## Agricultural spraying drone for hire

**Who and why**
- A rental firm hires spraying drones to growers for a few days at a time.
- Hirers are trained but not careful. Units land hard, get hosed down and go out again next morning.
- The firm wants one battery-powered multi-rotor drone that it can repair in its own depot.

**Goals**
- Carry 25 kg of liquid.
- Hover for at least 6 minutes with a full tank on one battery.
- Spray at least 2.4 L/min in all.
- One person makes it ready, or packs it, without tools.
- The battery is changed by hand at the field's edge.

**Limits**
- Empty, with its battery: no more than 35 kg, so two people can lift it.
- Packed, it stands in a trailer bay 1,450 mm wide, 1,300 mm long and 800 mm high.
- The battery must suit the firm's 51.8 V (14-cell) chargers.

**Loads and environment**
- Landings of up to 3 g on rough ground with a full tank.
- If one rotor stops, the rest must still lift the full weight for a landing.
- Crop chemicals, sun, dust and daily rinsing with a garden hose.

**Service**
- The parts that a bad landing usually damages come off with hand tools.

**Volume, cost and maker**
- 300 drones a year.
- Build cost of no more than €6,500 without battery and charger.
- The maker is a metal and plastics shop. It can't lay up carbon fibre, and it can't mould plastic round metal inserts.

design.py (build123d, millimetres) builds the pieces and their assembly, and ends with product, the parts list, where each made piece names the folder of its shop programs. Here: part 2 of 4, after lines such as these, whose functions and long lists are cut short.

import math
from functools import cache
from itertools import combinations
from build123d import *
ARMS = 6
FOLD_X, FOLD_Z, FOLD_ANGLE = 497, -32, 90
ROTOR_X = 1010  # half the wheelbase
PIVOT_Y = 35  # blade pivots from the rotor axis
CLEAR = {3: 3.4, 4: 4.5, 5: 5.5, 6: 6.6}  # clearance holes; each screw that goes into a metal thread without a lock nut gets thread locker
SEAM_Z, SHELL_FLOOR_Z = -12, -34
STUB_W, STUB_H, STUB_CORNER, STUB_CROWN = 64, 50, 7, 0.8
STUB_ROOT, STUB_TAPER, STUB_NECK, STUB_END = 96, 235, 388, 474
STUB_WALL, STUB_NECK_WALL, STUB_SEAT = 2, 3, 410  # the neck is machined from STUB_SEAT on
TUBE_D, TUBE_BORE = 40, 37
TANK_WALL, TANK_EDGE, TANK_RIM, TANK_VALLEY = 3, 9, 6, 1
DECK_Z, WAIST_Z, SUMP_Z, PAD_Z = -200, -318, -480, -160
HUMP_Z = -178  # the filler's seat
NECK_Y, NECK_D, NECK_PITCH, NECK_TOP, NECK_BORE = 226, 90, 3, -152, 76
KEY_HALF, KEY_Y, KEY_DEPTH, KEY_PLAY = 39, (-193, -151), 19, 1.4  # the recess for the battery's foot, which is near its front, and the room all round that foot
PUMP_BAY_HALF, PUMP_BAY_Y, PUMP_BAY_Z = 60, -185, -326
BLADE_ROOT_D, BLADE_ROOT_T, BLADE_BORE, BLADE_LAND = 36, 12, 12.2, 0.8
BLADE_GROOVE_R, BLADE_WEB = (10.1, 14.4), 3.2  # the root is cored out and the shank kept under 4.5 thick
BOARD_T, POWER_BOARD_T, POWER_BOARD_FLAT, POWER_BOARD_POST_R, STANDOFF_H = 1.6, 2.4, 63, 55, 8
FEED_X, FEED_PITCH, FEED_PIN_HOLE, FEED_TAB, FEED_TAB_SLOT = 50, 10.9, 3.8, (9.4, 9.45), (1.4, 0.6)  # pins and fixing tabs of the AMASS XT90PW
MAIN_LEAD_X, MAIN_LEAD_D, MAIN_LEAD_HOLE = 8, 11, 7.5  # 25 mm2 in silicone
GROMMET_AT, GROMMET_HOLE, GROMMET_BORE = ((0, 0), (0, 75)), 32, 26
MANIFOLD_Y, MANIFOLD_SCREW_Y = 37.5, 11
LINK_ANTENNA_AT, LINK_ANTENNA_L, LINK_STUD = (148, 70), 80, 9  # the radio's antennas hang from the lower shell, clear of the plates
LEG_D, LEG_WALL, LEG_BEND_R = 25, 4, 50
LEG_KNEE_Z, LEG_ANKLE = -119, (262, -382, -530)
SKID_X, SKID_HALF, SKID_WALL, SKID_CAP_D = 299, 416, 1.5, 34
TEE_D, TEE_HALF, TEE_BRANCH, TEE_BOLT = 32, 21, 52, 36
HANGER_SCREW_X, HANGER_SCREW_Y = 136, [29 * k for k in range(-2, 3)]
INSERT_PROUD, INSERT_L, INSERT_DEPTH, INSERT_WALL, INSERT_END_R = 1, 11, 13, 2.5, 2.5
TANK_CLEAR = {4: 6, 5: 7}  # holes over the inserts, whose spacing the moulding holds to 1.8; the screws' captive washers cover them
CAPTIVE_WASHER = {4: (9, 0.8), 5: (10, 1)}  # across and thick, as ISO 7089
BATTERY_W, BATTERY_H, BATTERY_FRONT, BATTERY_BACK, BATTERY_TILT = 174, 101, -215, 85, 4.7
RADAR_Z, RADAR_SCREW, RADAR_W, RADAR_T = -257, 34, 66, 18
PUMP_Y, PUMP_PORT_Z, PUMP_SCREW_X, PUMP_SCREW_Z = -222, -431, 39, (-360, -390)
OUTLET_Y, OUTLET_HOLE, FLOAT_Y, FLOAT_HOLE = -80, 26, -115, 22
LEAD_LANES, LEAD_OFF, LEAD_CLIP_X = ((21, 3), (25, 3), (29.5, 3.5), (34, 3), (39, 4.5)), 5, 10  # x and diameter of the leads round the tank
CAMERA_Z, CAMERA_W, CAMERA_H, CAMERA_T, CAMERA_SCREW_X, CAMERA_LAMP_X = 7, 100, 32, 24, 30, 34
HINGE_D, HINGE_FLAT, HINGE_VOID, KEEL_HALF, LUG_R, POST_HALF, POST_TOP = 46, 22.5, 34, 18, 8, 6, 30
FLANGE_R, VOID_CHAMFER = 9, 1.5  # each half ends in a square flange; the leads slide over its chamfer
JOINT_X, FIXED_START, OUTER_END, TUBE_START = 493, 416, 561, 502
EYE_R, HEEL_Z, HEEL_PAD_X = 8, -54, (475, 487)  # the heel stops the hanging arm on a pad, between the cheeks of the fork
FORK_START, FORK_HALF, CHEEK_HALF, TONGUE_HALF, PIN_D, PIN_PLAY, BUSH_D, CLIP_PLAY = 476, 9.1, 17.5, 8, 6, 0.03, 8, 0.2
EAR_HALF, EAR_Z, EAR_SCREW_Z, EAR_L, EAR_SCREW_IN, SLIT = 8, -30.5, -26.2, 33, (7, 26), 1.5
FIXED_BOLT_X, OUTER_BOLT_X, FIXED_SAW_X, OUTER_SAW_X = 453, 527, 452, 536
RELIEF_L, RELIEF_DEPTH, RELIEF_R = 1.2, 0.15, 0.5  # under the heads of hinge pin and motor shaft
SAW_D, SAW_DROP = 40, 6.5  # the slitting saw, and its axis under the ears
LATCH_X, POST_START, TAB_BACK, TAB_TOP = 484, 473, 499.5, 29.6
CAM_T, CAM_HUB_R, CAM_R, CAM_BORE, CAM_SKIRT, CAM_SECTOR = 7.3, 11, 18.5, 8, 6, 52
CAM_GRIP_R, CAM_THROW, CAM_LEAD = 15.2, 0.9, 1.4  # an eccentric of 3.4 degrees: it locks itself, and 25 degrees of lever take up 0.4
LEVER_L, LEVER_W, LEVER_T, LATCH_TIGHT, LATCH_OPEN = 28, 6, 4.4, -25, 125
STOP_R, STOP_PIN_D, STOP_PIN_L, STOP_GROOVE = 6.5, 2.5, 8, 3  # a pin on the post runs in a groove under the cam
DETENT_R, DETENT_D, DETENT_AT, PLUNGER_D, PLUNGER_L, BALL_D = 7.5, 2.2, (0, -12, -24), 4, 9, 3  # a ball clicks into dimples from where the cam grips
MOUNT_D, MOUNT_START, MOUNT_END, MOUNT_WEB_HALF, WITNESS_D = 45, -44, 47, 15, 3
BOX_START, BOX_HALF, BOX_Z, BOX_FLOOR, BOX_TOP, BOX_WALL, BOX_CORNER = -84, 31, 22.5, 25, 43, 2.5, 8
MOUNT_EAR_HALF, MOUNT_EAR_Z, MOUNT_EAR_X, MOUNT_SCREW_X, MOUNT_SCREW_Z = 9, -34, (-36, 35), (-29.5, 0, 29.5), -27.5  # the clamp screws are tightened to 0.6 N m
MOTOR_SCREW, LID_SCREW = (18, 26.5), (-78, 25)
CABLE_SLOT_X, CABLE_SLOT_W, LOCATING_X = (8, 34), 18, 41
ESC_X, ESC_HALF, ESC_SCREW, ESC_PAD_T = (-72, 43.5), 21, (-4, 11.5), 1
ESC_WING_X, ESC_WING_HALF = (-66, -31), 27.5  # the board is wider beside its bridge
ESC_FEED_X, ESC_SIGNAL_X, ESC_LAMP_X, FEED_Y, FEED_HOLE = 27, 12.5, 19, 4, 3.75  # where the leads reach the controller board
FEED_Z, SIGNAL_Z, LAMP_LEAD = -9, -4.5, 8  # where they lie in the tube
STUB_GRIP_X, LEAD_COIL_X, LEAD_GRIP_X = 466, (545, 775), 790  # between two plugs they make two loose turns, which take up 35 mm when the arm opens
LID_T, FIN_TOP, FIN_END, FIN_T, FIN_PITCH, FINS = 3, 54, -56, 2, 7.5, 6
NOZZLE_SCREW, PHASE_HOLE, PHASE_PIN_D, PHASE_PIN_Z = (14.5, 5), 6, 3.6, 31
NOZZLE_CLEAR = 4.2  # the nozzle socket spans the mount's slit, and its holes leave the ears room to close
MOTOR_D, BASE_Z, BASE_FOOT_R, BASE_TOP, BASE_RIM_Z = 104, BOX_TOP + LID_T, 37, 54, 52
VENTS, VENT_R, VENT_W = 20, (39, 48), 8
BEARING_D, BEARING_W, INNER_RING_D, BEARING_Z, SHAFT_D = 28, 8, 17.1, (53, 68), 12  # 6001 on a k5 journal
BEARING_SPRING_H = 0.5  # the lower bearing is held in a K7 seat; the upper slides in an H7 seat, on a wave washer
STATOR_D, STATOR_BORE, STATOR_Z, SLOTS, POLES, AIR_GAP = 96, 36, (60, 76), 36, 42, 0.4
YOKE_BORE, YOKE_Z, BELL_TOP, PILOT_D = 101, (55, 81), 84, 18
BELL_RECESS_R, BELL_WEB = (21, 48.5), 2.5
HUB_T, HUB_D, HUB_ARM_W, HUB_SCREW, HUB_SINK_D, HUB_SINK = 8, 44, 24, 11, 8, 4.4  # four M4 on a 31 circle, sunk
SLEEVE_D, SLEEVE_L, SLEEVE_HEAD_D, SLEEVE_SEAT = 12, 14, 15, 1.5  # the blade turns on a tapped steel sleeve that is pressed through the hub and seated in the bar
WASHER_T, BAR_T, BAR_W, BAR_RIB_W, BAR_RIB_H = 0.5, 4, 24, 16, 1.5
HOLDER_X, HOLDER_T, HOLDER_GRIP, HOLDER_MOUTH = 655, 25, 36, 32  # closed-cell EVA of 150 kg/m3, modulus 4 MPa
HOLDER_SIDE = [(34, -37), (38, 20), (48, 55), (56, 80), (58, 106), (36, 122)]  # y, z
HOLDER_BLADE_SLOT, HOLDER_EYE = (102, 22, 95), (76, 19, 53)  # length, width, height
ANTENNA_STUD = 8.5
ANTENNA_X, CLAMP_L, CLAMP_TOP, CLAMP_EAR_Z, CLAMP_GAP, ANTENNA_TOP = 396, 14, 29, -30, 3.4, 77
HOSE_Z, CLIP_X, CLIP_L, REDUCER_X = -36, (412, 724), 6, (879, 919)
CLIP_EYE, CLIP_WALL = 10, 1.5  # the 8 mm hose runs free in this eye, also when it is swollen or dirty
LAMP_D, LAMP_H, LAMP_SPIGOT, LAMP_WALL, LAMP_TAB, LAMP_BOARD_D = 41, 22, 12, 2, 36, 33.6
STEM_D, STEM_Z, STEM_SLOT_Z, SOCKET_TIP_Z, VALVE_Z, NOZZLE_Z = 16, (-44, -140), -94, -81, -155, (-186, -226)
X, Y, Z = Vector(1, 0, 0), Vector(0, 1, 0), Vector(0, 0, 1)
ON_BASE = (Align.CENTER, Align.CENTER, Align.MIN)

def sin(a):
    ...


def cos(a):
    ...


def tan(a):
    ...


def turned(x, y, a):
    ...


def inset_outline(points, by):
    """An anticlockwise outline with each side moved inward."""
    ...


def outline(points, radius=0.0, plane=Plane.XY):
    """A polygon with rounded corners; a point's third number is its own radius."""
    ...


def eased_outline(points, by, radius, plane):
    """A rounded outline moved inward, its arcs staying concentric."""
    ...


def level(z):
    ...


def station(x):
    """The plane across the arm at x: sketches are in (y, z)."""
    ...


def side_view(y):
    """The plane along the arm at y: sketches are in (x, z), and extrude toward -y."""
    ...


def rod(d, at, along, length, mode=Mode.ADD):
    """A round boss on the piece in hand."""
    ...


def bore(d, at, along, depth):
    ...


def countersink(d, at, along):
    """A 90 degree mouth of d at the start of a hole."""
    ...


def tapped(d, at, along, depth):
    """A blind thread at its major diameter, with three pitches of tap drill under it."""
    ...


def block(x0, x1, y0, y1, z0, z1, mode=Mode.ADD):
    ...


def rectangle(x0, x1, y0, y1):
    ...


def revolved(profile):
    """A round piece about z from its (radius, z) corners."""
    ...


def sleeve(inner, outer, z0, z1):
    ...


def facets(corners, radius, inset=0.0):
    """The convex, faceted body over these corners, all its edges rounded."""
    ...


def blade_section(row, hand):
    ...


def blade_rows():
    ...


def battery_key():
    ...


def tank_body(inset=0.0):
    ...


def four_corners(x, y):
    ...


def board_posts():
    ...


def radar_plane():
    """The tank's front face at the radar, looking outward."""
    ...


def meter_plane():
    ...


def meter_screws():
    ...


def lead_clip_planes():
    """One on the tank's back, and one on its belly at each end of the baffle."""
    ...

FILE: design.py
def tank_inserts():
    """Thread, place and outward direction of each insert."""
    front, chin = radar_plane(), meter_plane()
    return ([(5, Vector(s * HANGER_SCREW_X, y, PAD_Z), Z) for s in (1, -1) for y in HANGER_SCREW_Y]
            + [(4, front.from_local_coords((*p, 0)), front.z_dir) for p in four_corners(RADAR_SCREW, RADAR_SCREW)]
            + [(4, Vector(s * PUMP_SCREW_X, PUMP_BAY_Y, z), -Y) for s in (1, -1) for z in PUMP_SCREW_Z]
            + [(4, chin.from_local_coords((*p, 0)), chin.z_dir) for p in meter_screws()]
            + [(4, p.origin + X * LEAD_CLIP_X, p.z_dir) for p in lead_clip_planes()])


def tank_holes():
    return [(d, Vector(0, y, SUMP_Z), Z) for d, y in ((OUTLET_HOLE, OUTLET_Y), (FLOAT_HOLE, FLOAT_Y))] + [(NECK_BORE + 6, Vector(0, NECK_Y, HUMP_Z), -Z)]


@cache
def insert_socket(d):
    r = d / 2 + INSERT_WALL
    return revolved([(0, -INSERT_DEPTH), (r, -INSERT_DEPTH, INSERT_END_R), (r, INSERT_PROUD), (0, INSERT_PROUD)])


@cache
def insert_boss(d):
    r, end = d / 2 + INSERT_WALL + TANK_WALL, -INSERT_DEPTH - TANK_WALL
    return revolved([(0, end), (r, end, TANK_WALL + INSERT_END_R), (r, -TANK_WALL - 0.8), (r + 1.8, 1 - TANK_WALL), (0, 1 - TANK_WALL)])


@cache
def tank_moulding():
    outer, inner = tank_body(), tank_body(TANK_WALL)
    bosses, seats = ([facing(at, out) * shape(d) for d, at, out in tank_inserts()] for shape in (insert_boss, insert_socket))
    with BuildPart() as tank:
        add(outer)
        add(inner, mode=Mode.SUBTRACT)
        add(bosses)
        add(seats, mode=Mode.SUBTRACT)
    return tank.part


@cache
def make_tank():
    moulding = tank_moulding()
    with BuildPart() as tank:
        add(moulding)
        for d, at, along in tank_holes():
            bore(d, at - along, along, TANK_WALL + 2)
    return tank.part


# ================================================================ made pieces: fold
KEEL_Z, HINGE_FLOOR = FOLD_Z - LUG_R, -HINGE_D / 2


@cache
def hinge_section(flange=True):
    """The extruded profile that both halves are cut from, in (y, z); behind the flange it is milled to a round barrel."""
    shoulders = outline([(-HINGE_FLAT, 0), (HINGE_FLAT, 0), (HINGE_FLAT, HINGE_D / 2, FLANGE_R), (-HINGE_FLAT, HINGE_D / 2, FLANGE_R)])
    with BuildSketch() as section:
        Circle(HINGE_D / 2)
        Rectangle(2 * HINGE_FLAT, HINGE_D + 2, mode=Mode.INTERSECT)
        Rectangle(2 * KEEL_HALF, -HEEL_Z + 1, align=(Align.CENTER, Align.MAX))
        if flange:
            add(shoulders)
            Rectangle(2 * POST_HALF, POST_TOP + 1, align=(Align.CENTER, Align.MIN))
        Circle(HINGE_VOID / 2, mode=Mode.SUBTRACT)
    return section.face()


def fixed_corners():
    """The fixed half seen from the side: clamp ears, fork and latch post."""
    ear = FIXED_START + EAR_L
    return [(FIXED_START, EAR_Z), (ear, EAR_Z), (ear + 7, HINGE_FLOOR, 6.5), (FORK_START, HINGE_FLOOR, 6.5), (FORK_START + 3, KEEL_Z, 3),
            (FOLD_X + LUG_R, KEEL_Z, LUG_R - 0.01), (FOLD_X + LUG_R, FOLD_Z + LUG_R, LUG_R - 0.01), (JOINT_X, FOLD_Z + LUG_R), (JOINT_X, POST_TOP), (FIXED_START, POST_TOP)]


def outer_corners():
    """The outer half seen from the side: tab, the eye with 4 mm all round its bush, heel and clamp ears."""
    ear, nose, flat = OUTER_END - EAR_L, FOLD_X - EYE_R, EYE_R * tan(22.5)
    neck = flat + JOINT_X - nose
    return [(JOINT_X, TAB_TOP), (JOINT_X, FOLD_Z + neck, 3.2), (nose, FOLD_Z + flat, EYE_R - 0.01), (nose, FOLD_Z - flat, EYE_R - 0.01), (JOINT_X, FOLD_Z - neck, 3.2), (JOINT_X, HEEL_Z),
            (FOLD_X + 4, HEEL_Z, 4), (FOLD_X + 16, HINGE_FLOOR, 6.5), (ear - 7, HINGE_FLOOR, 6.5), (ear, EAR_Z), (OUTER_END, EAR_Z), (OUTER_END, TAB_TOP)]


def ear_screws(fixed):
    return [FIXED_START + d if fixed else OUTER_END - d for d in EAR_SCREW_IN]


def socket_bore(at, along, depth):
    bore(TUBE_D + 0.06, at, along, depth)
    add(Solid.make_cone(TUBE_D / 2 + 0.63, TUBE_D / 2 + 0.03, 0.6, Plane(at, z_dir=along)), mode=Mode.SUBTRACT)


def clamp_holes(d, x, z, half):
    """Clearance in the near ear, thread in the far one."""
    bore(CLEAR[d], (x, half, z), -Y, half)
    bore(d, (x, 0, z), -Y, half)


def saw_cut(x0, x1, ear_z):
    """The clamping slit, as the saw leaves it on its way from x0 to x1."""
    block(x0, x1, -SLIT / 2, SLIT / 2, ear_z - SAW_DROP - SAW_D / 2, ear_z - SAW_DROP + SAW_D / 2, Mode.SUBTRACT)
    for x in (x0, x1):
        bore(SAW_D, (x, -SLIT / 2, ear_z - SAW_DROP), Y, SLIT)


@cache
def make_fixed_hinge():
    barrel, flange = station(FIXED_START) * hinge_section(False), station(POST_START) * hinge_section()
    side = outline(fixed_corners(), plane=side_view(HINGE_D))
    with BuildPart() as half:
        extrude(barrel, POST_START - FIXED_START, dir=X)
        extrude(flange, FOLD_X + LUG_R - POST_START, dir=X)
        extrude(side, 2 * HINGE_D, dir=-Y, mode=Mode.INTERSECT)
        socket_bore((FIXED_START, 0, 0), X, STUB_END - FIXED_START)
        countersink(HINGE_VOID + 2 * VOID_CHAMFER, (JOINT_X, 0, 0), -X)
        block(FORK_START - 10, FOLD_X + 10, -FORK_HALF, FORK_HALF, KEEL_Z - 1, HINGE_FLOOR, Mode.SUBTRACT)
        for s in (1, -1):
            block(FIXED_START, FORK_START - 10, *sorted((s * EAR_HALF, s * HINGE_D)), KEEL_Z, HINGE_FLOOR, Mode.SUBTRACT)
            block(FIXED_START, FOLD_X + 10, *sorted((s * CHEEK_HALF, s * HINGE_D)), KEEL_Z, HINGE_FLOOR, Mode.SUBTRACT)
        saw_cut(FIXED_START - SAW_D, FIXED_SAW_X, EAR_Z)
        for x in ear_screws(True):
            clamp_holes(3, x, EAR_SCREW_Z, EAR_HALF)
        bore(4.1, (FIXED_BOLT_X, HINGE_D, 0), -Y, 2 * HINGE_D)
        bore(PIN_D, (FOLD_X, HINGE_D, FOLD_Z), -Y, 2 * HINGE_D)
        for s in (1, -1):
            countersink(PIN_D + 0.6, (FOLD_X, s * CHEEK_HALF, FOLD_Z), -Y * s)
        tapped(6, (LATCH_X, 0, POST_TOP), -Z, 15.5)
        bore(STOP_PIN_D, (LATCH_X + STOP_R, 0, POST_TOP), -Z, STOP_PIN_L - STOP_GROOVE + 1.5)
        bore(PLUNGER_D, (LATCH_X - DETENT_R, 0, POST_TOP), -Z, PLUNGER_L)  # the plunger stands on its floor
    return half.part


TAB_R, TAB_CENTRE = CAM_GRIP_R + 0.02, (LATCH_X, -CAM_THROW)  # the tab's back is curved to the cam, which presses on it when it is locked


@cache
def make_outer_hinge():
    flange, barrel = station(FOLD_X - 10) * hinge_section(), station(TAB_BACK) * hinge_section(False)
    side = outline(outer_corners(), plane=side_view(HINGE_D))
    behind_tab = Pos(TAB_CENTRE) * sleeve(2 * TAB_R, 2 * TAB_R + 8, HINGE_D / 2, POST_TOP)
    with BuildPart() as half:
        extrude(flange, TAB_BACK - FOLD_X + 10, dir=X)
        extrude(barrel, OUTER_END - TAB_BACK, dir=X)
        extrude(side, 2 * HINGE_D, dir=-Y, mode=Mode.INTERSECT)
        add(behind_tab, mode=Mode.SUBTRACT)
        socket_bore((OUTER_END, 0, 0), -X, OUTER_END - TUBE_START)
        countersink(HINGE_VOID + 2 * VOID_CHAMFER, (JOINT_X, 0, 0), X)
        for s in (1, -1):
            block(FOLD_X - 10, OUTER_END, *sorted((s * TONGUE_HALF, s * HINGE_D)), HEEL_Z - 1, HINGE_FLOOR, Mode.SUBTRACT)
        saw_cut(OUTER_SAW_X, OUTER_END + SAW_D, EAR_Z)
        for x in ear_screws(False):
            clamp_holes(3, x, EAR_SCREW_Z, EAR_HALF)
        bore(4.1, (OUTER_BOLT_X, HINGE_D, 0), -Y, 2 * HINGE_D)
        bore(BUSH_D, (FOLD_X, HINGE_D, FOLD_Z), -Y, 2 * HINGE_D)
        for s in (1, -1):
            countersink(BUSH_D + 0.6, (FOLD_X, s * TONGUE_HALF, FOLD_Z), -Y * s)
    return half.part


def relief(r, z):
    """The undercut that the grinding wheel runs out in, below a shoulder at z. Its round corner keeps the quench from cracking it."""
    return [(r, z - RELIEF_L), (r - RELIEF_DEPTH, z - RELIEF_L + 0.4), (r - RELIEF_DEPTH, z, RELIEF_R)]


def pin_profile():
    """Head at z > 0; the groove takes a DIN 6799 clip of size 5."""
    r, groove = (PIN_D - PIN_PLAY) / 2, -2 * CHEEK_HALF - CLIP_PLAY
    return [(0, 2), (4, 2), (4.5, 1.5), (4.5, 0), *relief(r, 0)[::-1], (r, groove), (2.5, groove), (2.5, groove - 0.75), (r, groove - 0.75), (r, groove - 2), (r - 0.5, groove - 2.5), (0, groove - 2.5)]


@cache
def make_hinge_pin():
    return revolved(pin_profile())


@cache
def cam_skirt():
    """The hook of the latch. Its inside is eccentric: turned clockwise, it draws the tab home and wedges on it."""
    on_grip = lambda a: Vector(turned(CAM_GRIP_R, 0, a)) - Y * CAM_THROW
    nose = turned(CAM_GRIP_R + CAM_LEAD, 0, -CAM_SECTOR)
    with BuildSketch() as skirt:
        with BuildLine():
            ThreePointArc(turned(CAM_R, 0, -CAM_SECTOR), (CAM_R, 0), turned(CAM_R, 0, CAM_SECTOR))
            Line(turned(CAM_R, 0, CAM_SECTOR), on_grip(CAM_SECTOR))
            grip = ThreePointArc(on_grip(CAM_SECTOR), on_grip(0), on_grip(-25))
            TangentArc(grip @ 1, nose, tangent=grip % 1)
            Line(nose, turned(CAM_R, 0, -CAM_SECTOR))
        make_face()
    return skirt.face()


@cache
def cam_plan(lever):
    wing = turned(CAM_R, 0, CAM_SECTOR)
    with BuildSketch() as plan:
        with BuildLine():
            ThreePointArc((wing[0], -wing[1]), (CAM_R, 0), wing)
            Line(wing, turned(CAM_HUB_R, 0, 106))
            ThreePointArc(turned(CAM_HUB_R, 0, 106), (-CAM_HUB_R, 0), turned(CAM_HUB_R, 0, -106))
            Line(turned(CAM_HUB_R, 0, -106), (wing[0], -wing[1]))
        make_face()
        if lever:
            Rectangle(LEVER_L, LEVER_W, align=(Align.MAX, Align.CENTER))
            with Locations((-LEVER_L, 0)):
                Circle(4.5)
            fillet([v for v in plan.vertices() if abs(abs(v.Y) - LEVER_W / 2) < 0.01], 3.5)
    return plan.face()


def stop_groove():
    """The headings, on the cam, of the groove's two ends."""
    play = math.degrees((STOP_GROOVE - STOP_PIN_D) / 2 / STOP_R)
    return play - LATCH_OPEN, -LATCH_TIGHT - play


def detents():
    return [turned(DETENT_R, 0, 180 - a) for a in DETENT_AT]


@cache
def make_latch_cam():
    skirt, plan, lever = cam_skirt(), cam_plan(False), level(CAM_T - LEVER_T) * cam_plan(True)
    start, end = stop_groove()
    with BuildPart() as cam:
        extrude(plan, CAM_T, dir=Z)
        extrude(lever, LEVER_T, dir=Z)
        extrude(skirt, CAM_SKIRT, dir=-Z)
        bore(CAM_BORE, (0, 0, 0), Z, CAM_T)
        with BuildSketch():
            SlotArc(Edge.make_circle(STOP_R, start_angle=start, end_angle=end), STOP_GROOVE)
        extrude(amount=STOP_GROOVE, dir=Z, mode=Mode.SUBTRACT)
        for x, y in detents():
            countersink(DETENT_D, (x, y, 0), Z)
    return cam.part


@cache
def antenna_clamp_outline():
    with BuildSketch() as section:
        Circle(MOUNT_D / 2)
        Rectangle(22, CLAMP_TOP, align=(Align.CENTER, Align.MIN))
        Rectangle(2 * EAR_HALF, -CLAMP_EAR_Z, align=(Align.CENTER, Align.MAX))
        fillet([v for v in section.vertices() if abs(Vector(v).length - MOUNT_D / 2) < 0.01 and abs(v.Y) > 1], 3.5)
    return section.face()


@cache
def make_antenna_clamp():
    section = station(-CLAMP_L / 2) * antenna_clamp_outline()
    with BuildPart() as clamp:
        extrude(section, CLAMP_L, dir=X)
        bore(TUBE_D + 0.06, (-CLAMP_L, 0, 0), X, 2 * CLAMP_L)
        block(-CLAMP_L, CLAMP_L, -CLAMP_GAP / 2, CLAMP_GAP / 2, CLAMP_EAR_Z, 0, Mode.SUBTRACT)
        clamp_holes(3, 0, CLAMP_EAR_Z + 3.2, EAR_HALF)
        bore(6, (0, 0, CLAMP_TOP), -Z, CLAMP_TOP - 10)
    return clamp.part


# ================================================================ made pieces: motor mount
ESC_Z = BOX_FLOOR + ESC_PAD_T


@cache
def mount_section():
    """The extruded profile of the motor mount in (y, z), without its bore."""
    with BuildSketch() as section:
        Circle(MOUNT_D / 2)
        Rectangle(2 * MOUNT_WEB_HALF, BOX_Z, align=(Align.CENTER, Align.MIN))
        with Locations((0, BOX_Z)):
            Rectangle(2 * BOX_HALF, BOX_TOP - BOX_Z, align=(Align.CENTER, Align.MIN))
        Rectangle(2 * MOUNT_EAR_HALF, -MOUNT_EAR_Z, align=(Align.CENTER, Align.MAX))
    return section.face()


def box_plan(inset=0.0):
    return outline(rectangle(BOX_START + inset, MOUNT_END - inset, inset - BOX_HALF, BOX_HALF - inset), BOX_CORNER - inset)


def lid_screws():
    return [(LID_SCREW[0], s * LID_SCREW[1]) for s in (1, -1)]


@cache
def box_pocket():
    """The controller's room, with a bay round each screw."""
    wall, (x, y), bay = BOX_HALF - BOX_WALL, MOTOR_SCREW, ESC_HALF + 1
    near, far = BOX_START + BOX_WALL, MOUNT_END - BOX_WALL
    half = [(far, wall, 6), (x + 12, wall, 5.5), (x + 4, bay, 4), (x - 4, bay, 4), (x - 12, wall, 5.5), (12 - x, wall, 5.5), (4 - x, bay, 4), (-x - 4, bay, 4),
            (-x - 12, wall, 5.5), (near + 14, wall, 5.5), (near, wall - 14, 5.5)]
    return outline(half + [(a, -b, r) for a, b, r in reversed(half)])


def cable_slot(end=CABLE_SLOT_X[1]):
    return outline(rectangle(CABLE_SLOT_X[0], end, -CABLE_SLOT_W / 2, CABLE_SLOT_W / 2), 5.5)


def esc_screws():
    return [(ESC_SCREW[0], s * ESC_SCREW[1]) for s in (1, -1)]


@cache
def make_motor_mount():
    section, plan = station(BOX_START) * mount_section(), level(-60) * box_plan()
    pocket, slot = level(BOX_FLOOR) * box_pocket(), cable_slot()
    with BuildPart() as mount:
        extrude(section, MOUNT_END - BOX_START, dir=X)
        extrude(plan, 120, mode=Mode.INTERSECT)
        block(BOX_START, MOUNT_START, -BOX_HALF, BOX_HALF, MOUNT_EAR_Z, BOX_Z, Mode.SUBTRACT)
        for x0, x1 in ((MOUNT_START, MOUNT_EAR_X[0]), (MOUNT_EAR_X[1], MOUNT_END)):
            block(x0, x1, -BOX_HALF, BOX_HALF, MOUNT_EAR_Z, -MOUNT_D / 2, Mode.SUBTRACT)
        socket_bore((MOUNT_END, 0, 0), -X, MOUNT_END - MOUNT_START)
        extrude(pocket, BOX_TOP - BOX_FLOOR, mode=Mode.SUBTRACT)
        extrude(slot, BOX_TOP, mode=Mode.SUBTRACT)
        block(MOUNT_START, MOUNT_END, -SLIT / 2, SLIT / 2, MOUNT_EAR_Z, -10, Mode.SUBTRACT)
        for x in MOUNT_SCREW_X:
            clamp_holes(4, x, MOUNT_SCREW_Z, MOUNT_EAR_HALF)
        for x, y in four_corners(*MOTOR_SCREW):
            bore(CLEAR[4], (x, y, BOX_Z), Z, BOX_TOP - BOX_Z)
        for x, y in lid_screws():
            tapped(3, (x, y, BOX_TOP), -Z, 7)
        for x, y in esc_screws():
            rod(7, (x, y, BOX_FLOOR), Z, ESC_PAD_T)
            tapped(3, (x, y, ESC_Z), -Z, 5.2)
        for x, y in four_corners(*NOZZLE_SCREW):
            tapped(3, (x, y, MOUNT_EAR_Z), Z, 8)
        bore(3, (LOCATING_X, MOUNT_D, 0), -Y, MOUNT_D)
        bore(WITNESS_D, (0, MOUNT_D, 0), -Y, 2 * MOUNT_D)
    return mount.part


def lid_holes():
    return [(CLEAR[4], p) for p in four_corners(*MOTOR_SCREW)] + [(CLEAR[3], p) for p in lid_screws()] + [(PHASE_HOLE, p) for p in phase_leads()]


def phase_leads():
    """Under the three vents that face the body."""
    return [turned(sum(VENT_R) / 2, 0, 180 + k * 360 / VENTS) for k in (-1, 0, 1)]


def fin_plans():
    return [outline(rectangle(BOX_START, FIN_END, y - FIN_T / 2, y + FIN_T / 2)) for y in [(k - (FINS - 1) / 2) * FIN_PITCH for k in range(FINS)]]


@cache
def make_controller_lid():
    plan, fins = level(BOX_TOP) * box_plan(), [level(BASE_Z) * f for f in fin_plans()]
    with BuildPart() as lid:
        extrude(plan, LID_T)
        extrude(fins, FIN_TOP - BASE_Z)
        for d, (x, y) in lid_holes():
            bore(d, (x, y, BOX_TOP), Z, LID_T)
    return lid.part


# ================================================================ made pieces: motor and hub
def base_profile():
    held, sliding, hub, r = BEARING_D / 2 - 0.005, BEARING_D / 2 + 0.005, STATOR_BORE / 2 - 0.02, MOTOR_D / 2
    low, high, top, ledge = BEARING_Z[0] + BEARING_W, BEARING_Z[1] - BEARING_SPRING_H, BEARING_Z[1] + BEARING_W, BEARING_D / 2 - 1.5
    return [(held + 0.5, BASE_Z), (BASE_FOOT_R, BASE_Z), (r, BASE_RIM_Z), (r, BASE_TOP), (hub + 2, BASE_TOP), (hub + 2, STATOR_Z[0]), (hub, STATOR_Z[0]), (hub, top - 0.5), (hub - 0.5, top),
            (sliding + 0.5, top), (sliding, top - 0.5), (sliding, high), (ledge, high), (ledge, low), (held, low), (held, BASE_Z + 0.5)]


def vent_plan():
    return outline(rectangle(*VENT_R, -VENT_W / 2, VENT_W / 2), 2.7)


@cache
def make_motor_base():
    blank, vents = revolved(base_profile()), [Rot(0, 0, k * 360 / VENTS) * level(BASE_Z) * vent_plan() for k in range(VENTS)]
    with BuildPart() as base:
        add(blank)
        extrude(vents, 12, mode=Mode.SUBTRACT)
        for x, y in four_corners(*MOTOR_SCREW):
            bore(4, (x, y, BASE_Z), Z, BASE_TOP - BASE_Z)
    return base.part


def bell_profile():
    hole, r, spigot, foot = SHAFT_D / 2, MOTOR_D / 2, YOKE_BORE / 2 - 0.02, BEARING_Z[1] + BEARING_W
    return [(hole, foot), (8.3, foot), (8.3, foot + 1), (spigot - 0.5, foot + 1), (spigot, foot + 1.5),
            (spigot, YOKE_Z[1]), (r, YOKE_Z[1]), (r, YOKE_Z[1] + 1), (r - 4, BELL_TOP), (hole + 0.5, BELL_TOP), (hole, BELL_TOP - 0.5)]


@cache
def make_bell():
    blank, recess = revolved(bell_profile()), sleeve(*[2 * r for r in BELL_RECESS_R], BEARING_Z[1], BELL_TOP - BELL_WEB)
    with BuildPart() as bell:
        add(blank)
        add(recess, mode=Mode.SUBTRACT)
        for x, y in four_corners(HUB_SCREW, HUB_SCREW):
            bore(4, (x, y, BELL_TOP), -Z, 10)
    return bell.part


@cache
def make_yoke():
    return sleeve(YOKE_BORE, MOTOR_D, *YOKE_Z)


def shaft_profile():
    """Bearing journal, press fit in the bell, and a head that carries the thrust and centres the hub."""
    r, tight, head, end, foot = SHAFT_D / 2 + 0.003, SHAFT_D / 2 + 0.015, PILOT_D / 2 - 0.02, BEARING_Z[0] + 0.3, BEARING_Z[1] + BEARING_W
    return [(0, end), (r - 0.5, end), (r, end + 0.5), (r, foot), (tight, foot + 0.5), *relief(tight, BELL_TOP), (head, BELL_TOP), (head, BELL_TOP + 3.5), (head - 0.5, BELL_TOP + 4), (0, BELL_TOP + 4)]


@cache
def make_motor_shaft():
    blank = revolved(shaft_profile())
    with BuildPart() as shaft:
        add(blank)
        tapped(5, (0, 0, BEARING_Z[0] + 0.3), Z, 11)
    return shaft.part


@cache
def make_bearing_spacer():
    return sleeve(SHAFT_D + 0.2, 16, BEARING_Z[0] + BEARING_W, BEARING_Z[1])


@cache
def make_shaft_retainer():
    return sleeve(5.3, 16, BEARING_Z[0] - 2, BEARING_Z[0])


@cache
def hub_plan():
    with BuildSketch() as plan:
        Circle(HUB_D / 2)
        SlotCenterToCenter(2 * PIVOT_Y, HUB_ARM_W, rotation=90)
        fillet([v for v in plan.vertices() if abs(abs(v.X) - HUB_ARM_W / 2) < 0.01 and abs(v.Y) < HUB_D / 2], 8)
    return plan.face()


def blade_pivots():
    return [(0, s * PIVOT_Y) for s in (1, -1)]


@cache
def make_hub():
    plan = hub_plan()
    with BuildPart() as hub:
        extrude(plan, HUB_T, dir=Z)
        bore(PILOT_D, (0, 0, 0), Z, HUB_T)
        for x, y in four_corners(HUB_SCREW, HUB_SCREW):
            bore(CLEAR[4], (x, y, 0), Z, HUB_T)
            bore(HUB_SINK_D, (x, y, HUB_T), -Z, HUB_SINK)
        for x, y in blade_pivots():
            bore(SLEEVE_D, (x, y, 0), Z, HUB_T)
            bore(SLEEVE_HEAD_D + 1, (x, y, 0), Z, SLEEVE_SEAT + 0.1)
    return hub.part


@cache
def bar_plan(width):
    with BuildSketch() as plan:
        SlotCenterToCenter(2 * PIVOT_Y, width, rotation=90)
    return plan.face()


@cache
def make_hub_bar():
    plate, rib = bar_plan(BAR_W), bar_plan(BAR_RIB_W)
    with BuildPart() as bar:
        extrude(plate, BAR_T - BAR_RIB_H, dir=Z)
        extrude(rib, BAR_T, dir=Z)
        for x, y in blade_pivots():
            bore(CLEAR[6], (x, y, 0), Z, BAR_T)
            bore(SLEEVE_D, (x, y, 0), Z, SLEEVE_SEAT)
    return bar.part


def sleeve_profile():
    """From the hub's top face: a head under the hub, a press fit in it, and the blade's journal."""
    r, tight, head, top = SLEEVE_D / 2 - 0.02, SLEEVE_D / 2 + 0.02, SLEEVE_HEAD_D / 2, SLEEVE_L + SLEEVE_SEAT
    end, shoulder = 0.1 - HUB_T, 0.1 + SLEEVE_SEAT - HUB_T
    return [(0, top), (r - 0.3, top), (r, top - 0.3), (r, 0), (tight, -0.5), (tight, shoulder), (head, shoulder), (head, end), (0, end)]


@cache
def make_blade_sleeve():
    blank = revolved(sleeve_profile())
    with BuildPart() as piece:
        add(blank)
        tapped(6, (0, 0, SLEEVE_L + SLEEVE_SEAT), -Z, 15.5)
    return piece.part


def blade_root():
    r, h = BLADE_ROOT_D / 2, BLADE_ROOT_T / 2
    return revolved([(0, -h), (r - 0.3, -h), (r, 0), (r - 0.3, h), (0, h)])


def blade(hand):
    # Blades are sorted into pairs within 0.2 g and 40 g mm, and each bell is balanced with its hub to G 6.3.
    sections, root, (inner, outer) = [blade_section(row, hand) for row in blade_rows()], blade_root(), BLADE_GROOVE_R
    grooves = [revolved([(inner + 0.2, s * BLADE_WEB / 2), (outer - 0.2, s * BLADE_WEB / 2), (outer, s * BLADE_ROOT_T / 2), (inner, s * BLADE_ROOT_T / 2)]) for s in (1, -1)]
    with BuildPart() as piece:
        loft(sections)
        add(root)
        add(grooves, mode=Mode.SUBTRACT)
        bore(BLADE_BORE, (0, 0, -BLADE_ROOT_T), Z, 2 * BLADE_ROOT_T)
    return piece.part


@cache
def make_anticlockwise_blade():
    return blade(1)


@cache
def make_clockwise_blade():
    return blade(-1)

# ================================================================ made pieces: holder, lamp, nozzle socket, boards
@cache
def make_blade_holder():
    """It lies in x, y as it is cut: x across the arm, y up."""
    blank = outline([*[(y, z) for y, z in HOLDER_SIDE], (0, HOLDER_SIDE[-1][1] - 5), *[(-y, z) for y, z in reversed(HOLDER_SIDE)]], 5)
    with BuildPart() as holder:
        with BuildSketch():
            add(blank)
            for length, width, z in (HOLDER_BLADE_SLOT, HOLDER_EYE):
                with Locations((0, z)):
                    SlotOverall(length, width, mode=Mode.SUBTRACT)
            Circle(HOLDER_GRIP / 2, mode=Mode.SUBTRACT)
            Rectangle(60, HOLDER_MOUTH, align=(Align.MIN, Align.CENTER), mode=Mode.SUBTRACT)
        extrude(amount=HOLDER_T)
    return holder.part


@cache
def lamp_body():
    """About z, which points along the arm; its tab hangs toward +x."""
    r, spigot = LAMP_D / 2, TUBE_BORE / 2 - 0.05
    cap = revolved([(0, -LAMP_SPIGOT), (spigot - 0.4, -LAMP_SPIGOT), (spigot - 0.15, 1 - LAMP_SPIGOT), (spigot, 0), (r, 0), (r - 1.5, LAMP_H, 13), (0, LAMP_H)])
    tab = outline(rectangle(12, LAMP_TAB, -9, 9), 3)
    with BuildPart() as body:
        add(cap)
        extrude(tab, 12, taper=3)
    return body.part


@cache
def lamp_room():
    seat = LAMP_BOARD_D / 2
    room = revolved([(0, -LAMP_SPIGOT), (seat + 0.2, -LAMP_SPIGOT), (seat + 0.08, 0), (seat - 0.35, 0), (seat - 0.6, LAMP_H - 2.5, 11), (0, LAMP_H - 2.5)])
    pocket = outline(rectangle(TUBE_BORE / 2 + 0.2, LAMP_TAB - LAMP_WALL, LAMP_WALL - 9, 9 - LAMP_WALL), 1.5)
    with BuildPart() as core:
        add(room)
        extrude(pocket, 10, taper=3)
    return core.part


@cache
def make_lamp_cover():
    body, room = lamp_body(), lamp_room()
    with BuildPart() as cover:
        add(body)
        add(room, mode=Mode.SUBTRACT)
        bore(3.1, (0, TUBE_D / 2, LOCATING_X - MOUNT_END), -Y, 6)
    return cover.part


def nozzle_socket_profile():
    top, hole = MOUNT_EAR_Z, STEM_D / 2 + 0.05
    return [(0, top), (20.5, top), (21, top - 0.5), (21, top - 9.5), (20.5, top - 10), (10.5, top - 10), (10.5, SOCKET_TIP_Z + 0.5), (10, SOCKET_TIP_Z),
            (hole + 0.5, SOCKET_TIP_Z), (hole, SOCKET_TIP_Z + 0.5), (hole, STEM_Z[0]), (0, STEM_Z[0])]


@cache
def make_nozzle_socket():
    blank = revolved(nozzle_socket_profile())
    with BuildPart() as socket:
        add(blank)
        for x, y in four_corners(*NOZZLE_SCREW):
            bore(NOZZLE_CLEAR, (x, y, MOUNT_EAR_Z), -Z, 10)
    return socket.part


def power_board_corners():
    return [turned(POWER_BOARD_FLAT / cos(15), 0, 15 + 30 * k) for k in range(2 * ARMS)]


@cache
def make_power_board():
    plan = outline(power_board_corners())
    with BuildPart() as board:
        with BuildSketch():
            add(plan)
            with Locations(*board_posts()):
                Circle(1.6, mode=Mode.SUBTRACT)
            with Locations((MAIN_LEAD_X, 0), (-MAIN_LEAD_X, 0)):
                Circle(MAIN_LEAD_HOLE / 2, mode=Mode.SUBTRACT)
            with PolarLocations(FEED_X, ARMS):
                with GridLocations(0, FEED_PITCH, 1, 2):
                    Circle(FEED_PIN_HOLE / 2, mode=Mode.SUBTRACT)
                with Locations(*[(FEED_TAB[0], s * FEED_TAB[1]) for s in (1, -1)]):
                    SlotOverall(*FEED_TAB_SLOT, mode=Mode.SUBTRACT)
        extrude(amount=POWER_BOARD_T)
    return board.part


def controller_corners():
    half = [(ESC_X[1], ESC_HALF), (ESC_WING_X[1], ESC_HALF), (ESC_WING_X[1], ESC_WING_HALF), (ESC_WING_X[0], ESC_WING_HALF), (ESC_X[0], ESC_WING_HALF + ESC_X[0] - ESC_WING_X[0])]
    return [*half, *[(x, -y) for x, y in reversed(half)]]


@cache
def make_controller_board():
    plan = outline(controller_corners())
    with BuildPart() as board:
        extrude(plan, BOARD_T)
        for x, y in esc_screws():
            bore(3.2, (x, y, 0), Z, BOARD_T)
        for s in (1, -1):
            bore(FEED_HOLE, (ESC_FEED_X, s * FEED_Y, 0), Z, BOARD_T)
    return board.part


@cache
def make_lamp_board():
    with BuildPart() as board:
        Cylinder(LAMP_BOARD_D / 2, BOARD_T, align=ON_BASE)
    return board.part


# ================================================================ standard parts
KEY = {3: 2.5, 4: 3, 5: 4}


def screw(head, d, length, key, top):
    """Head (its profile) on z = 0, shank below, with a hexagon socket."""
    tip = 0.12 * d
    blank = revolved([(0, -length), (d / 2 - tip, -length), (d / 2, tip - length), *head])
    with BuildPart() as piece:
        add(blank)
        with BuildSketch(level(top)):
            RegularPolygon(key / 2, 6, major_radius=False)
        extrude(amount=-0.5 * key, mode=Mode.SUBTRACT)
    return piece.part


@cache
def cap_screw(d, length):
    r = {3: 5.5, 4: 7, 5: 8.5}[d] / 2
    return screw([(d / 2, 0), (r, 0), (r, 0.9 * d), (r - 0.1 * d, d), (0, d)], d, length, KEY[d], d)


@cache
def button_screw(d, length):
    r, h = 0.95 * d, 0.55 * d
    return screw([(d / 2, 0), (r, 0), (r, 0.15 * h), (0.75 * r, 0.68 * h), (0.45 * r, h), (0, h)], d, length, d / 2 + 0.5, h)


@cache
def washer_screw(kind, d, length):
    """A screw with a captive washer, which stands on z = 0."""
    outer, thick = CAPTIVE_WASHER[d]
    plain = Pos(0, 0, thick) * kind(d, length)
    with BuildPart() as piece:
        add(plain)
        rod(outer, (0, 0, 0), Z, thick)
    return piece.part


@cache
def countersunk_screw(length):
    return screw([(2, -2.48), (4.48, 0), (0, 0)], 4, length, 2.5, 0)


@cache
def tapping_screw(length):
    return revolved([(0, -length), (0.3, -length), (1.45, 2.3 - length), (1.45, 0), (2.75, 0), (2.75, 1.4), (1.8, 2.4), (0, 2.4)])


@cache
def shoulder_screw(d, shoulder, thread, length, head, high):
    """Origin under the shoulder, where it bears."""
    r, top = d / 2 - 0.02, shoulder + high
    return screw([(thread / 2, 0), (r, 0), (r, shoulder), (head / 2, shoulder), (head / 2, top - 0.8), (head / 2 - 0.8, top), (0, top)], thread, length, d / 2, top)


@cache
def lock_nut(d):
    flats, high, crown = {4: (7, 3.2, 5), 5: (8, 4.7, 6.2)}[d]
    with BuildPart() as nut:
        with BuildSketch():
            RegularPolygon(flats / 2, 6, major_radius=False)
        extrude(amount=high)
        rod(flats - 0.5, (0, 0, high), Z, crown - high)
        bore(d, (0, 0, 0), Z, crown)
    return nut.part


@cache
def ring(inner, outer, high, z=0):
    return sleeve(inner, outer, z, z + high)


@cache
def make_pin_clip():
    with BuildPart() as clip:
        with BuildSketch():
            Circle(5.5)
            Circle(2.5, mode=Mode.SUBTRACT)
            Rectangle(6, 4.1, align=(Align.MIN, Align.CENTER), mode=Mode.SUBTRACT)
        extrude(amount=0.7)
    return clip.part


@cache
def make_hinge_bush():
    hole, seat = PIN_D / 2 + 0.015, BUSH_D / 2 + 0.01
    return revolved([(hole, 1), (6, 1), (6, 0), (seat, 0), (seat, -6.6), (seat - 0.4, -7), (hole, -7)])


@cache
def tank_insert(d):
    """The melt fills its knurls and the groove between them. The knurls' teeth, 0.4 over the socket, aren't drawn"""
    r, end = d / 2 + INSERT_WALL + 0.04, INSERT_PROUD - INSERT_L
    return revolved([(d / 2, end), (r - 0.5, end), (r, end + 0.5), (r, -5.5), (r - 0.5, -5.5), (r - 0.5, -4), (r, -4), (r, INSERT_PROUD), (d / 2, INSERT_PROUD)])


# ================================================================ bought units: arm
@cache
def make_arm_tube():
    """Its slot is open to the end, so that the drive slides on and off with its leads."""
    slot = Pos(ROTOR_X, 0) * cable_slot(MOUNT_END + 10)
    with BuildPart() as tube:
        rod(TUBE_D, (TUBE_START, 0, 0), X, ROTOR_X + MOUNT_END - TUBE_START)
        bore(TUBE_BORE, (TUBE_START, 0, 0), X, ROTOR_X)
        bore(4.1, (OUTER_BOLT_X, TUBE_D, 0), -Y, 2 * TUBE_D)
        bore(3.1, (ROTOR_X + LOCATING_X, TUBE_D, 0), -Y, TUBE_D)
        bore(4, (LEAD_GRIP_X - 2, 0, 0), -Z, TUBE_D)  # drains the hanging arm
        extrude(slot, TUBE_D, mode=Mode.SUBTRACT)
    return tube.part


@cache
def make_stator():
    (z0, z1), r = STATOR_Z, PHASE_PIN_D / 2
    pin = revolved([(0, PHASE_PIN_Z), (r - 0.8, PHASE_PIN_Z), (r, PHASE_PIN_Z + 1.5), (r, BASE_Z + 1), (r + 0.7, BASE_Z + 1), (r + 0.7, z0 - 2), (0, z0 - 2)])
    with BuildPart() as stator:
        with BuildSketch(level(z0)):
            Circle(34)
            with PolarLocations(41, SLOTS):
                Rectangle(16, 3.2)
            with PolarLocations(47.5, SLOTS):
                Rectangle(2, 6.6)
            Circle(STATOR_D / 2, mode=Mode.INTERSECT)
            Circle(STATOR_BORE / 2, mode=Mode.SUBTRACT)
            with PolarLocations(25.5, 6):
                Circle(4.5, mode=Mode.SUBTRACT)
        extrude(amount=z1 - z0)
        with BuildSketch(level(z0 - 3)):  # the coils
            with PolarLocations(40.5, SLOTS):
                Rectangle(10.5, 5.6)
        extrude(amount=z1 - z0 + 4.5)
        for x, y in phase_leads():  # sleeved plug pins, which pass the base's vents and the lid's grommets
            add(Pos(x, y) * pin)
    return stator.part


@cache
def make_magnet_ring():
    inside = STATOR_D / 2 + AIR_GAP
    with BuildPart() as magnets:
        with BuildSketch(level(STATOR_Z[0] - 0.5)):
            Circle(YOKE_BORE / 2 - 0.03)
            Circle(inside, mode=Mode.SUBTRACT)
            with PolarLocations(inside, POLES):
                Rectangle(3, 1.2, mode=Mode.SUBTRACT)
        extrude(amount=STATOR_Z[1] - STATOR_Z[0] + 1)
    return magnets.part


@cache
def make_thermal_pad():
    with BuildPart() as pad:
        block(ESC_X[0] + 2, ESC_SCREW[0] - 6, 1 - ESC_HALF, ESC_HALF - 1, BOX_FLOOR, ESC_Z)
        block(ESC_WING_X[0] + 1, ESC_WING_X[1] - 1, 1 - ESC_WING_HALF, ESC_WING_HALF - 1, BOX_FLOOR, ESC_Z)
    return pad.part


@cache
def make_phase_grommet():
    r = PHASE_HOLE / 2
    return revolved([(1.6, -1), (r + 0.5, -1), (r + 0.5, 0), (r + 0.1, 0), (r + 0.1, LID_T), (r + 0.7, LID_T), (r + 0.7, LID_T + 0.8), (1.6, LID_T + 0.8)])


@cache
def make_phase_socket():
    """It ends under the grommet, so the lid holds the board down when the motor is pulled off."""
    r, top = PHASE_PIN_D / 2, BOX_TOP - 1
    return revolved([(0, ESC_Z + BOARD_T), (2.5, ESC_Z + BOARD_T), (2.5, top), (r + 0.4, top), (r, top - 0.8), (r, PHASE_PIN_Z - 1), (0, PHASE_PIN_Z - 1)])


def lead_plug(x, hole):
    """A split rubber plug that closes round the leads, grips them and keeps spray out."""
    with BuildPart() as plug:
        with BuildSketch(station(x)):
            Circle(hole / 2 + 0.4)
            with Locations((FEED_Y, FEED_Z), (-FEED_Y, FEED_Z)):
                Circle(2.3, mode=Mode.SUBTRACT)
            with Locations((0, SIGNAL_Z)):
                Circle(1.55, mode=Mode.SUBTRACT)
        extrude(amount=6)
    return plug.part


@cache
def make_lead_clamp():
    return lead_plug(LEAD_GRIP_X, TUBE_BORE)


@cache
def make_stub_plug():
    return lead_plug(STUB_GRIP_X, TUBE_D - 2 * STUB_NECK_WALL)


@cache
def make_heel_pad():
    with BuildPart() as pad:
        block(*HEEL_PAD_X, -TONGUE_HALF, TONGUE_HALF, FOLD_Z + FOLD_X - JOINT_X, HINGE_FLOOR)
    return pad.part


BALL_Z = DETENT_D / 2 - BALL_D / 2 / sin(45)  # from the cam's underside, in a dimple
BALL_TRAVEL = (-BALL_D / 2 - BALL_Z - 0.1, 0.3)


@cache
def make_latch_plunger():
    r, hole, floor = PLUNGER_D / 2 + 0.01, BALL_D / 2 + 0.03, BALL_Z + BALL_TRAVEL[0] - BALL_D / 2
    lip = math.sqrt((BALL_D / 2) ** 2 - (BALL_Z + BALL_TRAVEL[1] + 0.2) ** 2)
    return revolved([(0, -PLUNGER_L), (r - 0.3, -PLUNGER_L), (r, 0.3 - PLUNGER_L), (r, -0.05), (lip, -0.05), (lip, -0.2), (hole, -0.2), (hole, floor), (0, floor)])


@cache
def make_plunger_ball():
    with BuildPart() as ball:
        Sphere(BALL_D / 2)
    return ball.part


@cache
def make_stop_pin():
    r = STOP_PIN_D / 2 + 0.03  # over the ridges of its grooves
    return revolved([(0, 0), (r - 0.25, 0), (r, 0.25), (r, STOP_PIN_L - 0.25), (r - 0.25, STOP_PIN_L), (0, STOP_PIN_L)])


@cache
def stem_buffer(d, high, stem_d, stem):
    """It stands on z = 0, with its stem in a hole below."""
    return revolved([(0, -stem), (stem_d / 2 - 0.7, -stem), (stem_d / 2, 1 - stem), (stem_d / 2, 0), (d / 2, 0), (d / 2, high, 1), (0, high)])


@cache
def make_hose_clip():
    with BuildPart() as clip:
        with BuildSketch(station(-CLIP_L / 2)):
            Circle(TUBE_D / 2 + CLIP_WALL)
            Rectangle(6, -HOSE_Z, align=(Align.CENTER, Align.MAX))
            with Locations((0, HOSE_Z)):
                Circle(CLIP_EYE / 2 + CLIP_WALL)
                Circle(CLIP_EYE / 2, mode=Mode.SUBTRACT)
            Circle(TUBE_D / 2, mode=Mode.SUBTRACT)
        extrude(amount=CLIP_L)
    return clip.part


@cache
def make_reducer():
    length = REDUCER_X[1] - REDUCER_X[0]
    return revolved([(4, 0), (6.5, 0), (6.5, 2), (5.5, 2), (5.5, 4), (7.2, 4), (7.2, 18), (5.6, 20), (5.6, length - 4), (4.5, length - 4), (4.5, length - 2),
                     (5.2, length - 2), (5.2, length), (3, length), (3, length - 14), (2, length - 14), (2, 16), (4, 16)])


@cache
def make_nozzle_stem():
    tube = sleeve(STEM_D - 3, STEM_D, STEM_Z[1], STEM_Z[0])
    with BuildPart() as stem:
        add(tube)
        with BuildSketch(station(0)):
            with Locations((0, STEM_SLOT_Z)):
                SlotOverall(24, 7.5, rotation=90)
        extrude(amount=-STEM_D, mode=Mode.SUBTRACT)
    return stem.part


@cache
def make_nozzle_body():
    top, floor, disc = STEM_Z[1] + 14, STEM_Z[1], NOZZLE_Z[0]
    body = revolved([(STEM_D / 2 + 0.05, top), (10.2, top), (10.2, top - 10), (9.2, top - 10), (9.2, disc + 12), (14, disc + 7), (23, disc + 4), (23, disc),
                     (7, disc), (7, disc - 8), (2, disc - 8), (2, floor - 3), (3, floor - 3), (3, floor), (STEM_D / 2 + 0.05, floor)])
    valve = revolved([(0, 6), (8, 6), (15, 10), (17, 12), (17, 24), (8.5, 31), (8.5, 39, 2), (0, 39)])
    with BuildPart() as nozzle:
        add(body)
        add(Plane((0, 0, VALVE_Z - 2), z_dir=-X) * valve)
        block(-16, -9, -4, 4, top - 6, top)
    return nozzle.part


@cache
def make_nozzle_cap():
    z0, z1 = NOZZLE_Z
    return revolved([(7, z0), (13, z0), (14, z0 - 10), (25, z1 + 6), (25, z1), (23, z1), (11, z0 - 14), (5, z0 - 14), (4, z0 - 22), (0.5, z0 - 22), (2, z0 - 8), (7, z0 - 8)])


@cache
def make_antenna():
    top = ANTENNA_TOP - CLAMP_TOP
    return revolved([(1.5, -ANTENNA_STUD), (3, -ANTENNA_STUD), (3, 0), (13.5, 0), (13.5, 8), (12, 9), (11.7, top, 2.5), (0, top), (0, -2), (1.5, -2)])


@cache
def make_link_antenna():
    return revolved([(1.5, LINK_STUD), (3, LINK_STUD), (3, 0), (6, 0), (6, -14), (4.5, -18), (4, -LINK_ANTENNA_L, 2.5), (0, -LINK_ANTENNA_L), (0, 2), (1.5, 2)])


@cache
def make_antenna_nut():
    with BuildPart() as nut:
        with BuildSketch():
            RegularPolygon(5, 6, major_radius=False)
            Circle(3, mode=Mode.SUBTRACT)
        extrude(amount=5.2)
    return nut.part


@cache
def make_blanking_plug():
    return revolved([(0, -4), (2.4, -4), (2.8, -3), (2.8, 0), (3.5, 0), (3.2, 0.6), (0, 0.6)])


# ================================================================ bought units: body and tank
@cache
def make_tee():
    with BuildPart() as tee:
        rod(TEE_D, (-TEE_HALF, 0, 0), X, 2 * TEE_HALF)
        rod(TEE_D - 1, (0, 0, 0), Z, TEE_BRANCH)
        bore(LEG_D + 0.1, (-TEE_HALF, 0, 0), X, 2 * TEE_HALF)
        bore(LEG_D + 0.1, (0, 0, LEG_D / 2 + 3), Z, TEE_BRANCH)
        for z in (0, TEE_BOLT):
            for s in (1, -1):
                rod(10, (0, s * (LEG_D / 2 + 1), z), Y * s, (TEE_D - LEG_D) / 2 - 0.5)
            bore(4.1, (0, TEE_D, z), -Y, 2 * TEE_D)
    return tee.part


@cache
def make_skid_cap():
    r, deep = SKID_CAP_D / 2, SKID_HALF + LEG_ANKLE[1] - TEE_HALF
    return revolved([(LEG_D / 2 - 0.35, -deep), (r, -deep), (r, 4, 3), (0, 4), (0, 0), (LEG_D / 2 - 0.35, 0)])


def grommet(leads):
    """A split rubber plug through shell and plate; squeezed by its hole, it grips and seals the leads."""
    r, top = GROMMET_HOLE / 2 + 0.5, -STUB_H / 2 - SHELL_FLOOR_Z
    blank = revolved([(0, -1.5), (r + 2, -1.5), (r + 2, 0), (r, 0), (r, top), (r + 0.8, top), (r - 0.5, top + 1.5), (0, top + 1.5)])
    with BuildPart() as plug:
        add(blank)
        for x, y, d in leads:
            bore(d + 0.1, (x, y, -2), Z, top + 4)
    return plug.part


REAR_LEADS = [(x, y, d) for (x, y), (_, d) in zip(((-7.5, 5), (-2.5, 5), (2.5, 5), (7.5, 5), (0, -5)), LEAD_LANES)]


@cache
def make_power_grommet():
    return grommet([(s * MAIN_LEAD_X, 0, MAIN_LEAD_D) for s in (1, -1)])


@cache
def make_sensor_grommet():
    return grommet(REAR_LEADS)


@cache
def make_lead_clip():
    with BuildPart() as clip:
        block(LEAD_CLIP_X - 5, LEAD_CLIP_X + 6, -5, 5, INSERT_PROUD, INSERT_PROUD + 4)
        block(LEAD_CLIP_X + 6, LEAD_LANES[-1][0] + 5, -5, 5, INSERT_PROUD, 2 * LEAD_OFF - INSERT_PROUD)
        bore(CLEAR[4], (LEAD_CLIP_X, 0, 0), Z, 10)
        for x, d in LEAD_LANES:
            bore(d + 0.1, (x, -5, LEAD_OFF), Y, 10)
    return clip.part


def manifold_ports():
    """Where each hose leaves the manifold, by its heading: the four outlets, then the inlet."""
    return {a: Vector(*turned(24, 0, a), -9) for a in (0, 60, 120, 180, 230)}


@cache
def make_manifold():
    with BuildPart() as manifold:
        rod(13, (0, 0, 0), -Z, 16)
        block(-5, 5, -MANIFOLD_SCREW_Y - 4, MANIFOLD_SCREW_Y + 4, -3, 0)
        for port in manifold_ports().values():
            rod(11, (0, 0, port.Z), (port.X, port.Y, 0), 24)
        for port in manifold_ports().values():
            bore(6, (0, 0, port.Z), (port.X, port.Y, 0), 24)
        for s in (1, -1):
            bore(3.2, (0, s * MANIFOLD_SCREW_Y, 0), -Z, 3)
            bore(6.4, (0, s * MANIFOLD_SCREW_Y, -3), -Z, 14)
    return manifold.part


@cache
def module(length, width, high, fan=False):
    """A cased avionics unit, with a row of keyed sockets at each end."""
    with BuildPart() as case:
        with BuildSketch():
            RectangleRounded(length, width, 4)
        extrude(amount=high)
        chamfer(case.faces().sort_by(Axis.Z)[-1].edges(), 1.2)
        for s in (1, -1):
            for y in (-width / 4, 0, width / 4):
                block(*sorted((s * (length / 2 - 1), s * length / 2)), y - 3.5, y + 3.5, high / 2 - 2.5, high / 2 + 2.5, Mode.SUBTRACT)
        if fan:
            with BuildSketch(level(high)):
                Circle(18)
                Circle(6, mode=Mode.SUBTRACT)
                with PolarLocations(0, 3):
                    Rectangle(40, 2, mode=Mode.SUBTRACT)
            extrude(amount=-6, mode=Mode.SUBTRACT)
    return case.part


FEED_W, FEED_H, FEED_BACK, FEED_MOUTH, FEED_NOSE, FEED_END = 20.8, 10.5, FEED_X - 2.5, FEED_X + 24.6, 9, FEED_X + 42


def feed_section(x, inset):
    """An XT90 plug's outline: two of its corners are cut off, so it fits one way only."""
    half, cut = FEED_W / 2, 3.2
    return outline(inset_outline([(-half, 0), (half - cut, 0), (half, cut), (half, FEED_H - cut), (half - cut, FEED_H), (-half, FEED_H)], inset), plane=station(x))


@cache
def make_feed_socket():
    with BuildPart() as socket:
        extrude(feed_section(FEED_MOUTH, 0), FEED_MOUTH - FEED_BACK, dir=-X)
        extrude(feed_section(FEED_MOUTH, 1), FEED_NOSE, dir=-X, mode=Mode.SUBTRACT)
    return socket.part


@cache
def make_feed_plug():
    with BuildPart() as plug:
        extrude(feed_section(FEED_MOUTH, 0), FEED_END - FEED_MOUTH, dir=X)
        extrude(feed_section(FEED_MOUTH, 0.985), FEED_NOSE, dir=-X)
    return plug.part


@cache
def make_camera():
    with BuildPart() as camera:
        with BuildSketch():
            SlotOverall(CAMERA_W, CAMERA_H)
            with Locations((0, CAMERA_H / 2)):
                Trapezoid(58, 6, 50)
        extrude(amount=CAMERA_T)
        chamfer(camera.faces().sort_by(Axis.Z)[-1].edges(), 1.2)
        rod(18, (0, 0, CAMERA_T), Z, 12)
        bore(13, (0, 0, CAMERA_T + 12), -Z, 1)
        for s in (1, -1):
            bore(21, (s * CAMERA_LAMP_X, 0, CAMERA_T), -Z, 2)
            bore(3, (s * CAMERA_SCREW_X, 0, 0), Z, 8)
    return camera.part


@cache
def make_radar():
    with BuildPart() as radar:
        with BuildSketch():
            RectangleRounded(RADAR_W, RADAR_W, 8)
        extrude(amount=RADAR_T)
        chamfer(radar.faces().sort_by(Axis.Z)[-1].edges(), 2)
        for x, y in four_corners(1, 1):
            ear = outline([(x * a, y * b, r) for a, b, r in ((12, 30, 0), (20, 40, 2), (40, 40, 5), (40, 20, 2), (30, 12, 0))])
            extrude(ear, 4, dir=Z)
            bore(11, (x * RADAR_SCREW, y * RADAR_SCREW, 4), Z, RADAR_T)
            bore(TANK_CLEAR[4], (x * RADAR_SCREW, y * RADAR_SCREW, 0), Z, 4)
        block(-11, 11, -RADAR_W / 2 - 4, 0, 1, RADAR_T - 3)
    return radar.part


BATTERY_PANEL_Z, BATTERY_PANEL_X, BATTERY_PLUG = (-19, -82), -7, (78, -47)


def battery_panel_plan():
    half = [(38, -15, 5), (38, 15, 5), (12, 15, 1), (6, 9.5, 1)]
    return outline([(6, -9.5, 1), (12, -15, 1), *half, *[(-x, y, r) for x, y, r in half[::-1]], (-12, -15, 1), (-6, -9.5, 1)])


def battery_plug_nose(tight=0.0):
    return eased_outline([(-6, -9), (6, -9), (6, 5), (2, 9), (-6, 9)], -tight, 1, side_view(0))


@cache
def make_battery():
    """Origin in the middle of its front top edge."""
    w, h, length = BATTERY_W / 2, BATTERY_H, BATTERY_BACK - BATTERY_FRONT
    cap, case = (outline(rectangle(g - w, w - g, -h, -g), 7, side_view(0)) for g in (0, 1.5))
    foot = Pos(0, -BATTERY_FRONT, -DECK_Z - h) * facets(battery_key(), 6, KEY_PLAY)
    socket, eye = Pos(BATTERY_PLUG[0], 0, BATTERY_PLUG[1]) * battery_plug_nose(), ring(8, 13, 1.5)
    with BuildPart() as battery:
        extrude(case, length, dir=Y)
        extrude(cap, 40, dir=Y)
        with BuildSketch(level(-2.1)):  # fine ribs along its top
            with Locations((0, 40)):
                with GridLocations(4.5, 0, 26, 1):
                    Rectangle(1.5, length, align=(Align.CENTER, Align.MIN))
        extrude(amount=2.1, mode=Mode.SUBTRACT)
        for s in (1, -1):
            block(*sorted((s * 62, s * 65)), 40, length, -2.5, 0, Mode.SUBTRACT)
            for x in (67, 71.5, 76):  # the catches of its cap
                block(*sorted((s * x, s * (x + 3))), 29, 40, -1.5, 0, Mode.SUBTRACT)
            add(facing((s * 64, 0, -h / 2), Y) * eye, mode=Mode.SUBTRACT)
            block(*sorted((s * 54, s * 57)), 0, 1.5, -h, 0, Mode.SUBTRACT)
            for k in (0, 1, 2, 3, 7, 8, 9, 10):
                block(*sorted((s * 61, s * 76)), 0, 1.5, -13 - 7.8 * k, -10 - 7.8 * k, Mode.SUBTRACT)
            for z in (-6, 6 - h):
                bore(6, (s * (w - 6), 0, z), Y, 3)
        block(-52, 48, -7, 0, -62, -39)  # the carrying handle
        add(foot)
        extrude(socket, 10, dir=Y, mode=Mode.SUBTRACT)
    return battery.part


@cache
def battery_panel(keys):
    plan = battery_panel_plan()
    with BuildPart() as panel:
        extrude(plan, 1.5)
        if keys:
            rod(13, (-20, 0, 1.5), Z, 1)
            for k in range(4):
                rod(4, (-4 + 11.7 * k, 0, 1.5), Z, 0.6)
    return panel.part


@cache
def make_battery_plug():
    grip, nose = outline(rectangle(-7, 42, -12, 12), 4, side_view(0)), battery_plug_nose(0.015)
    with BuildPart() as plug:
        extrude(grip, 20, dir=-Y)
        extrude(nose, 10, dir=Y)
    return plug.part
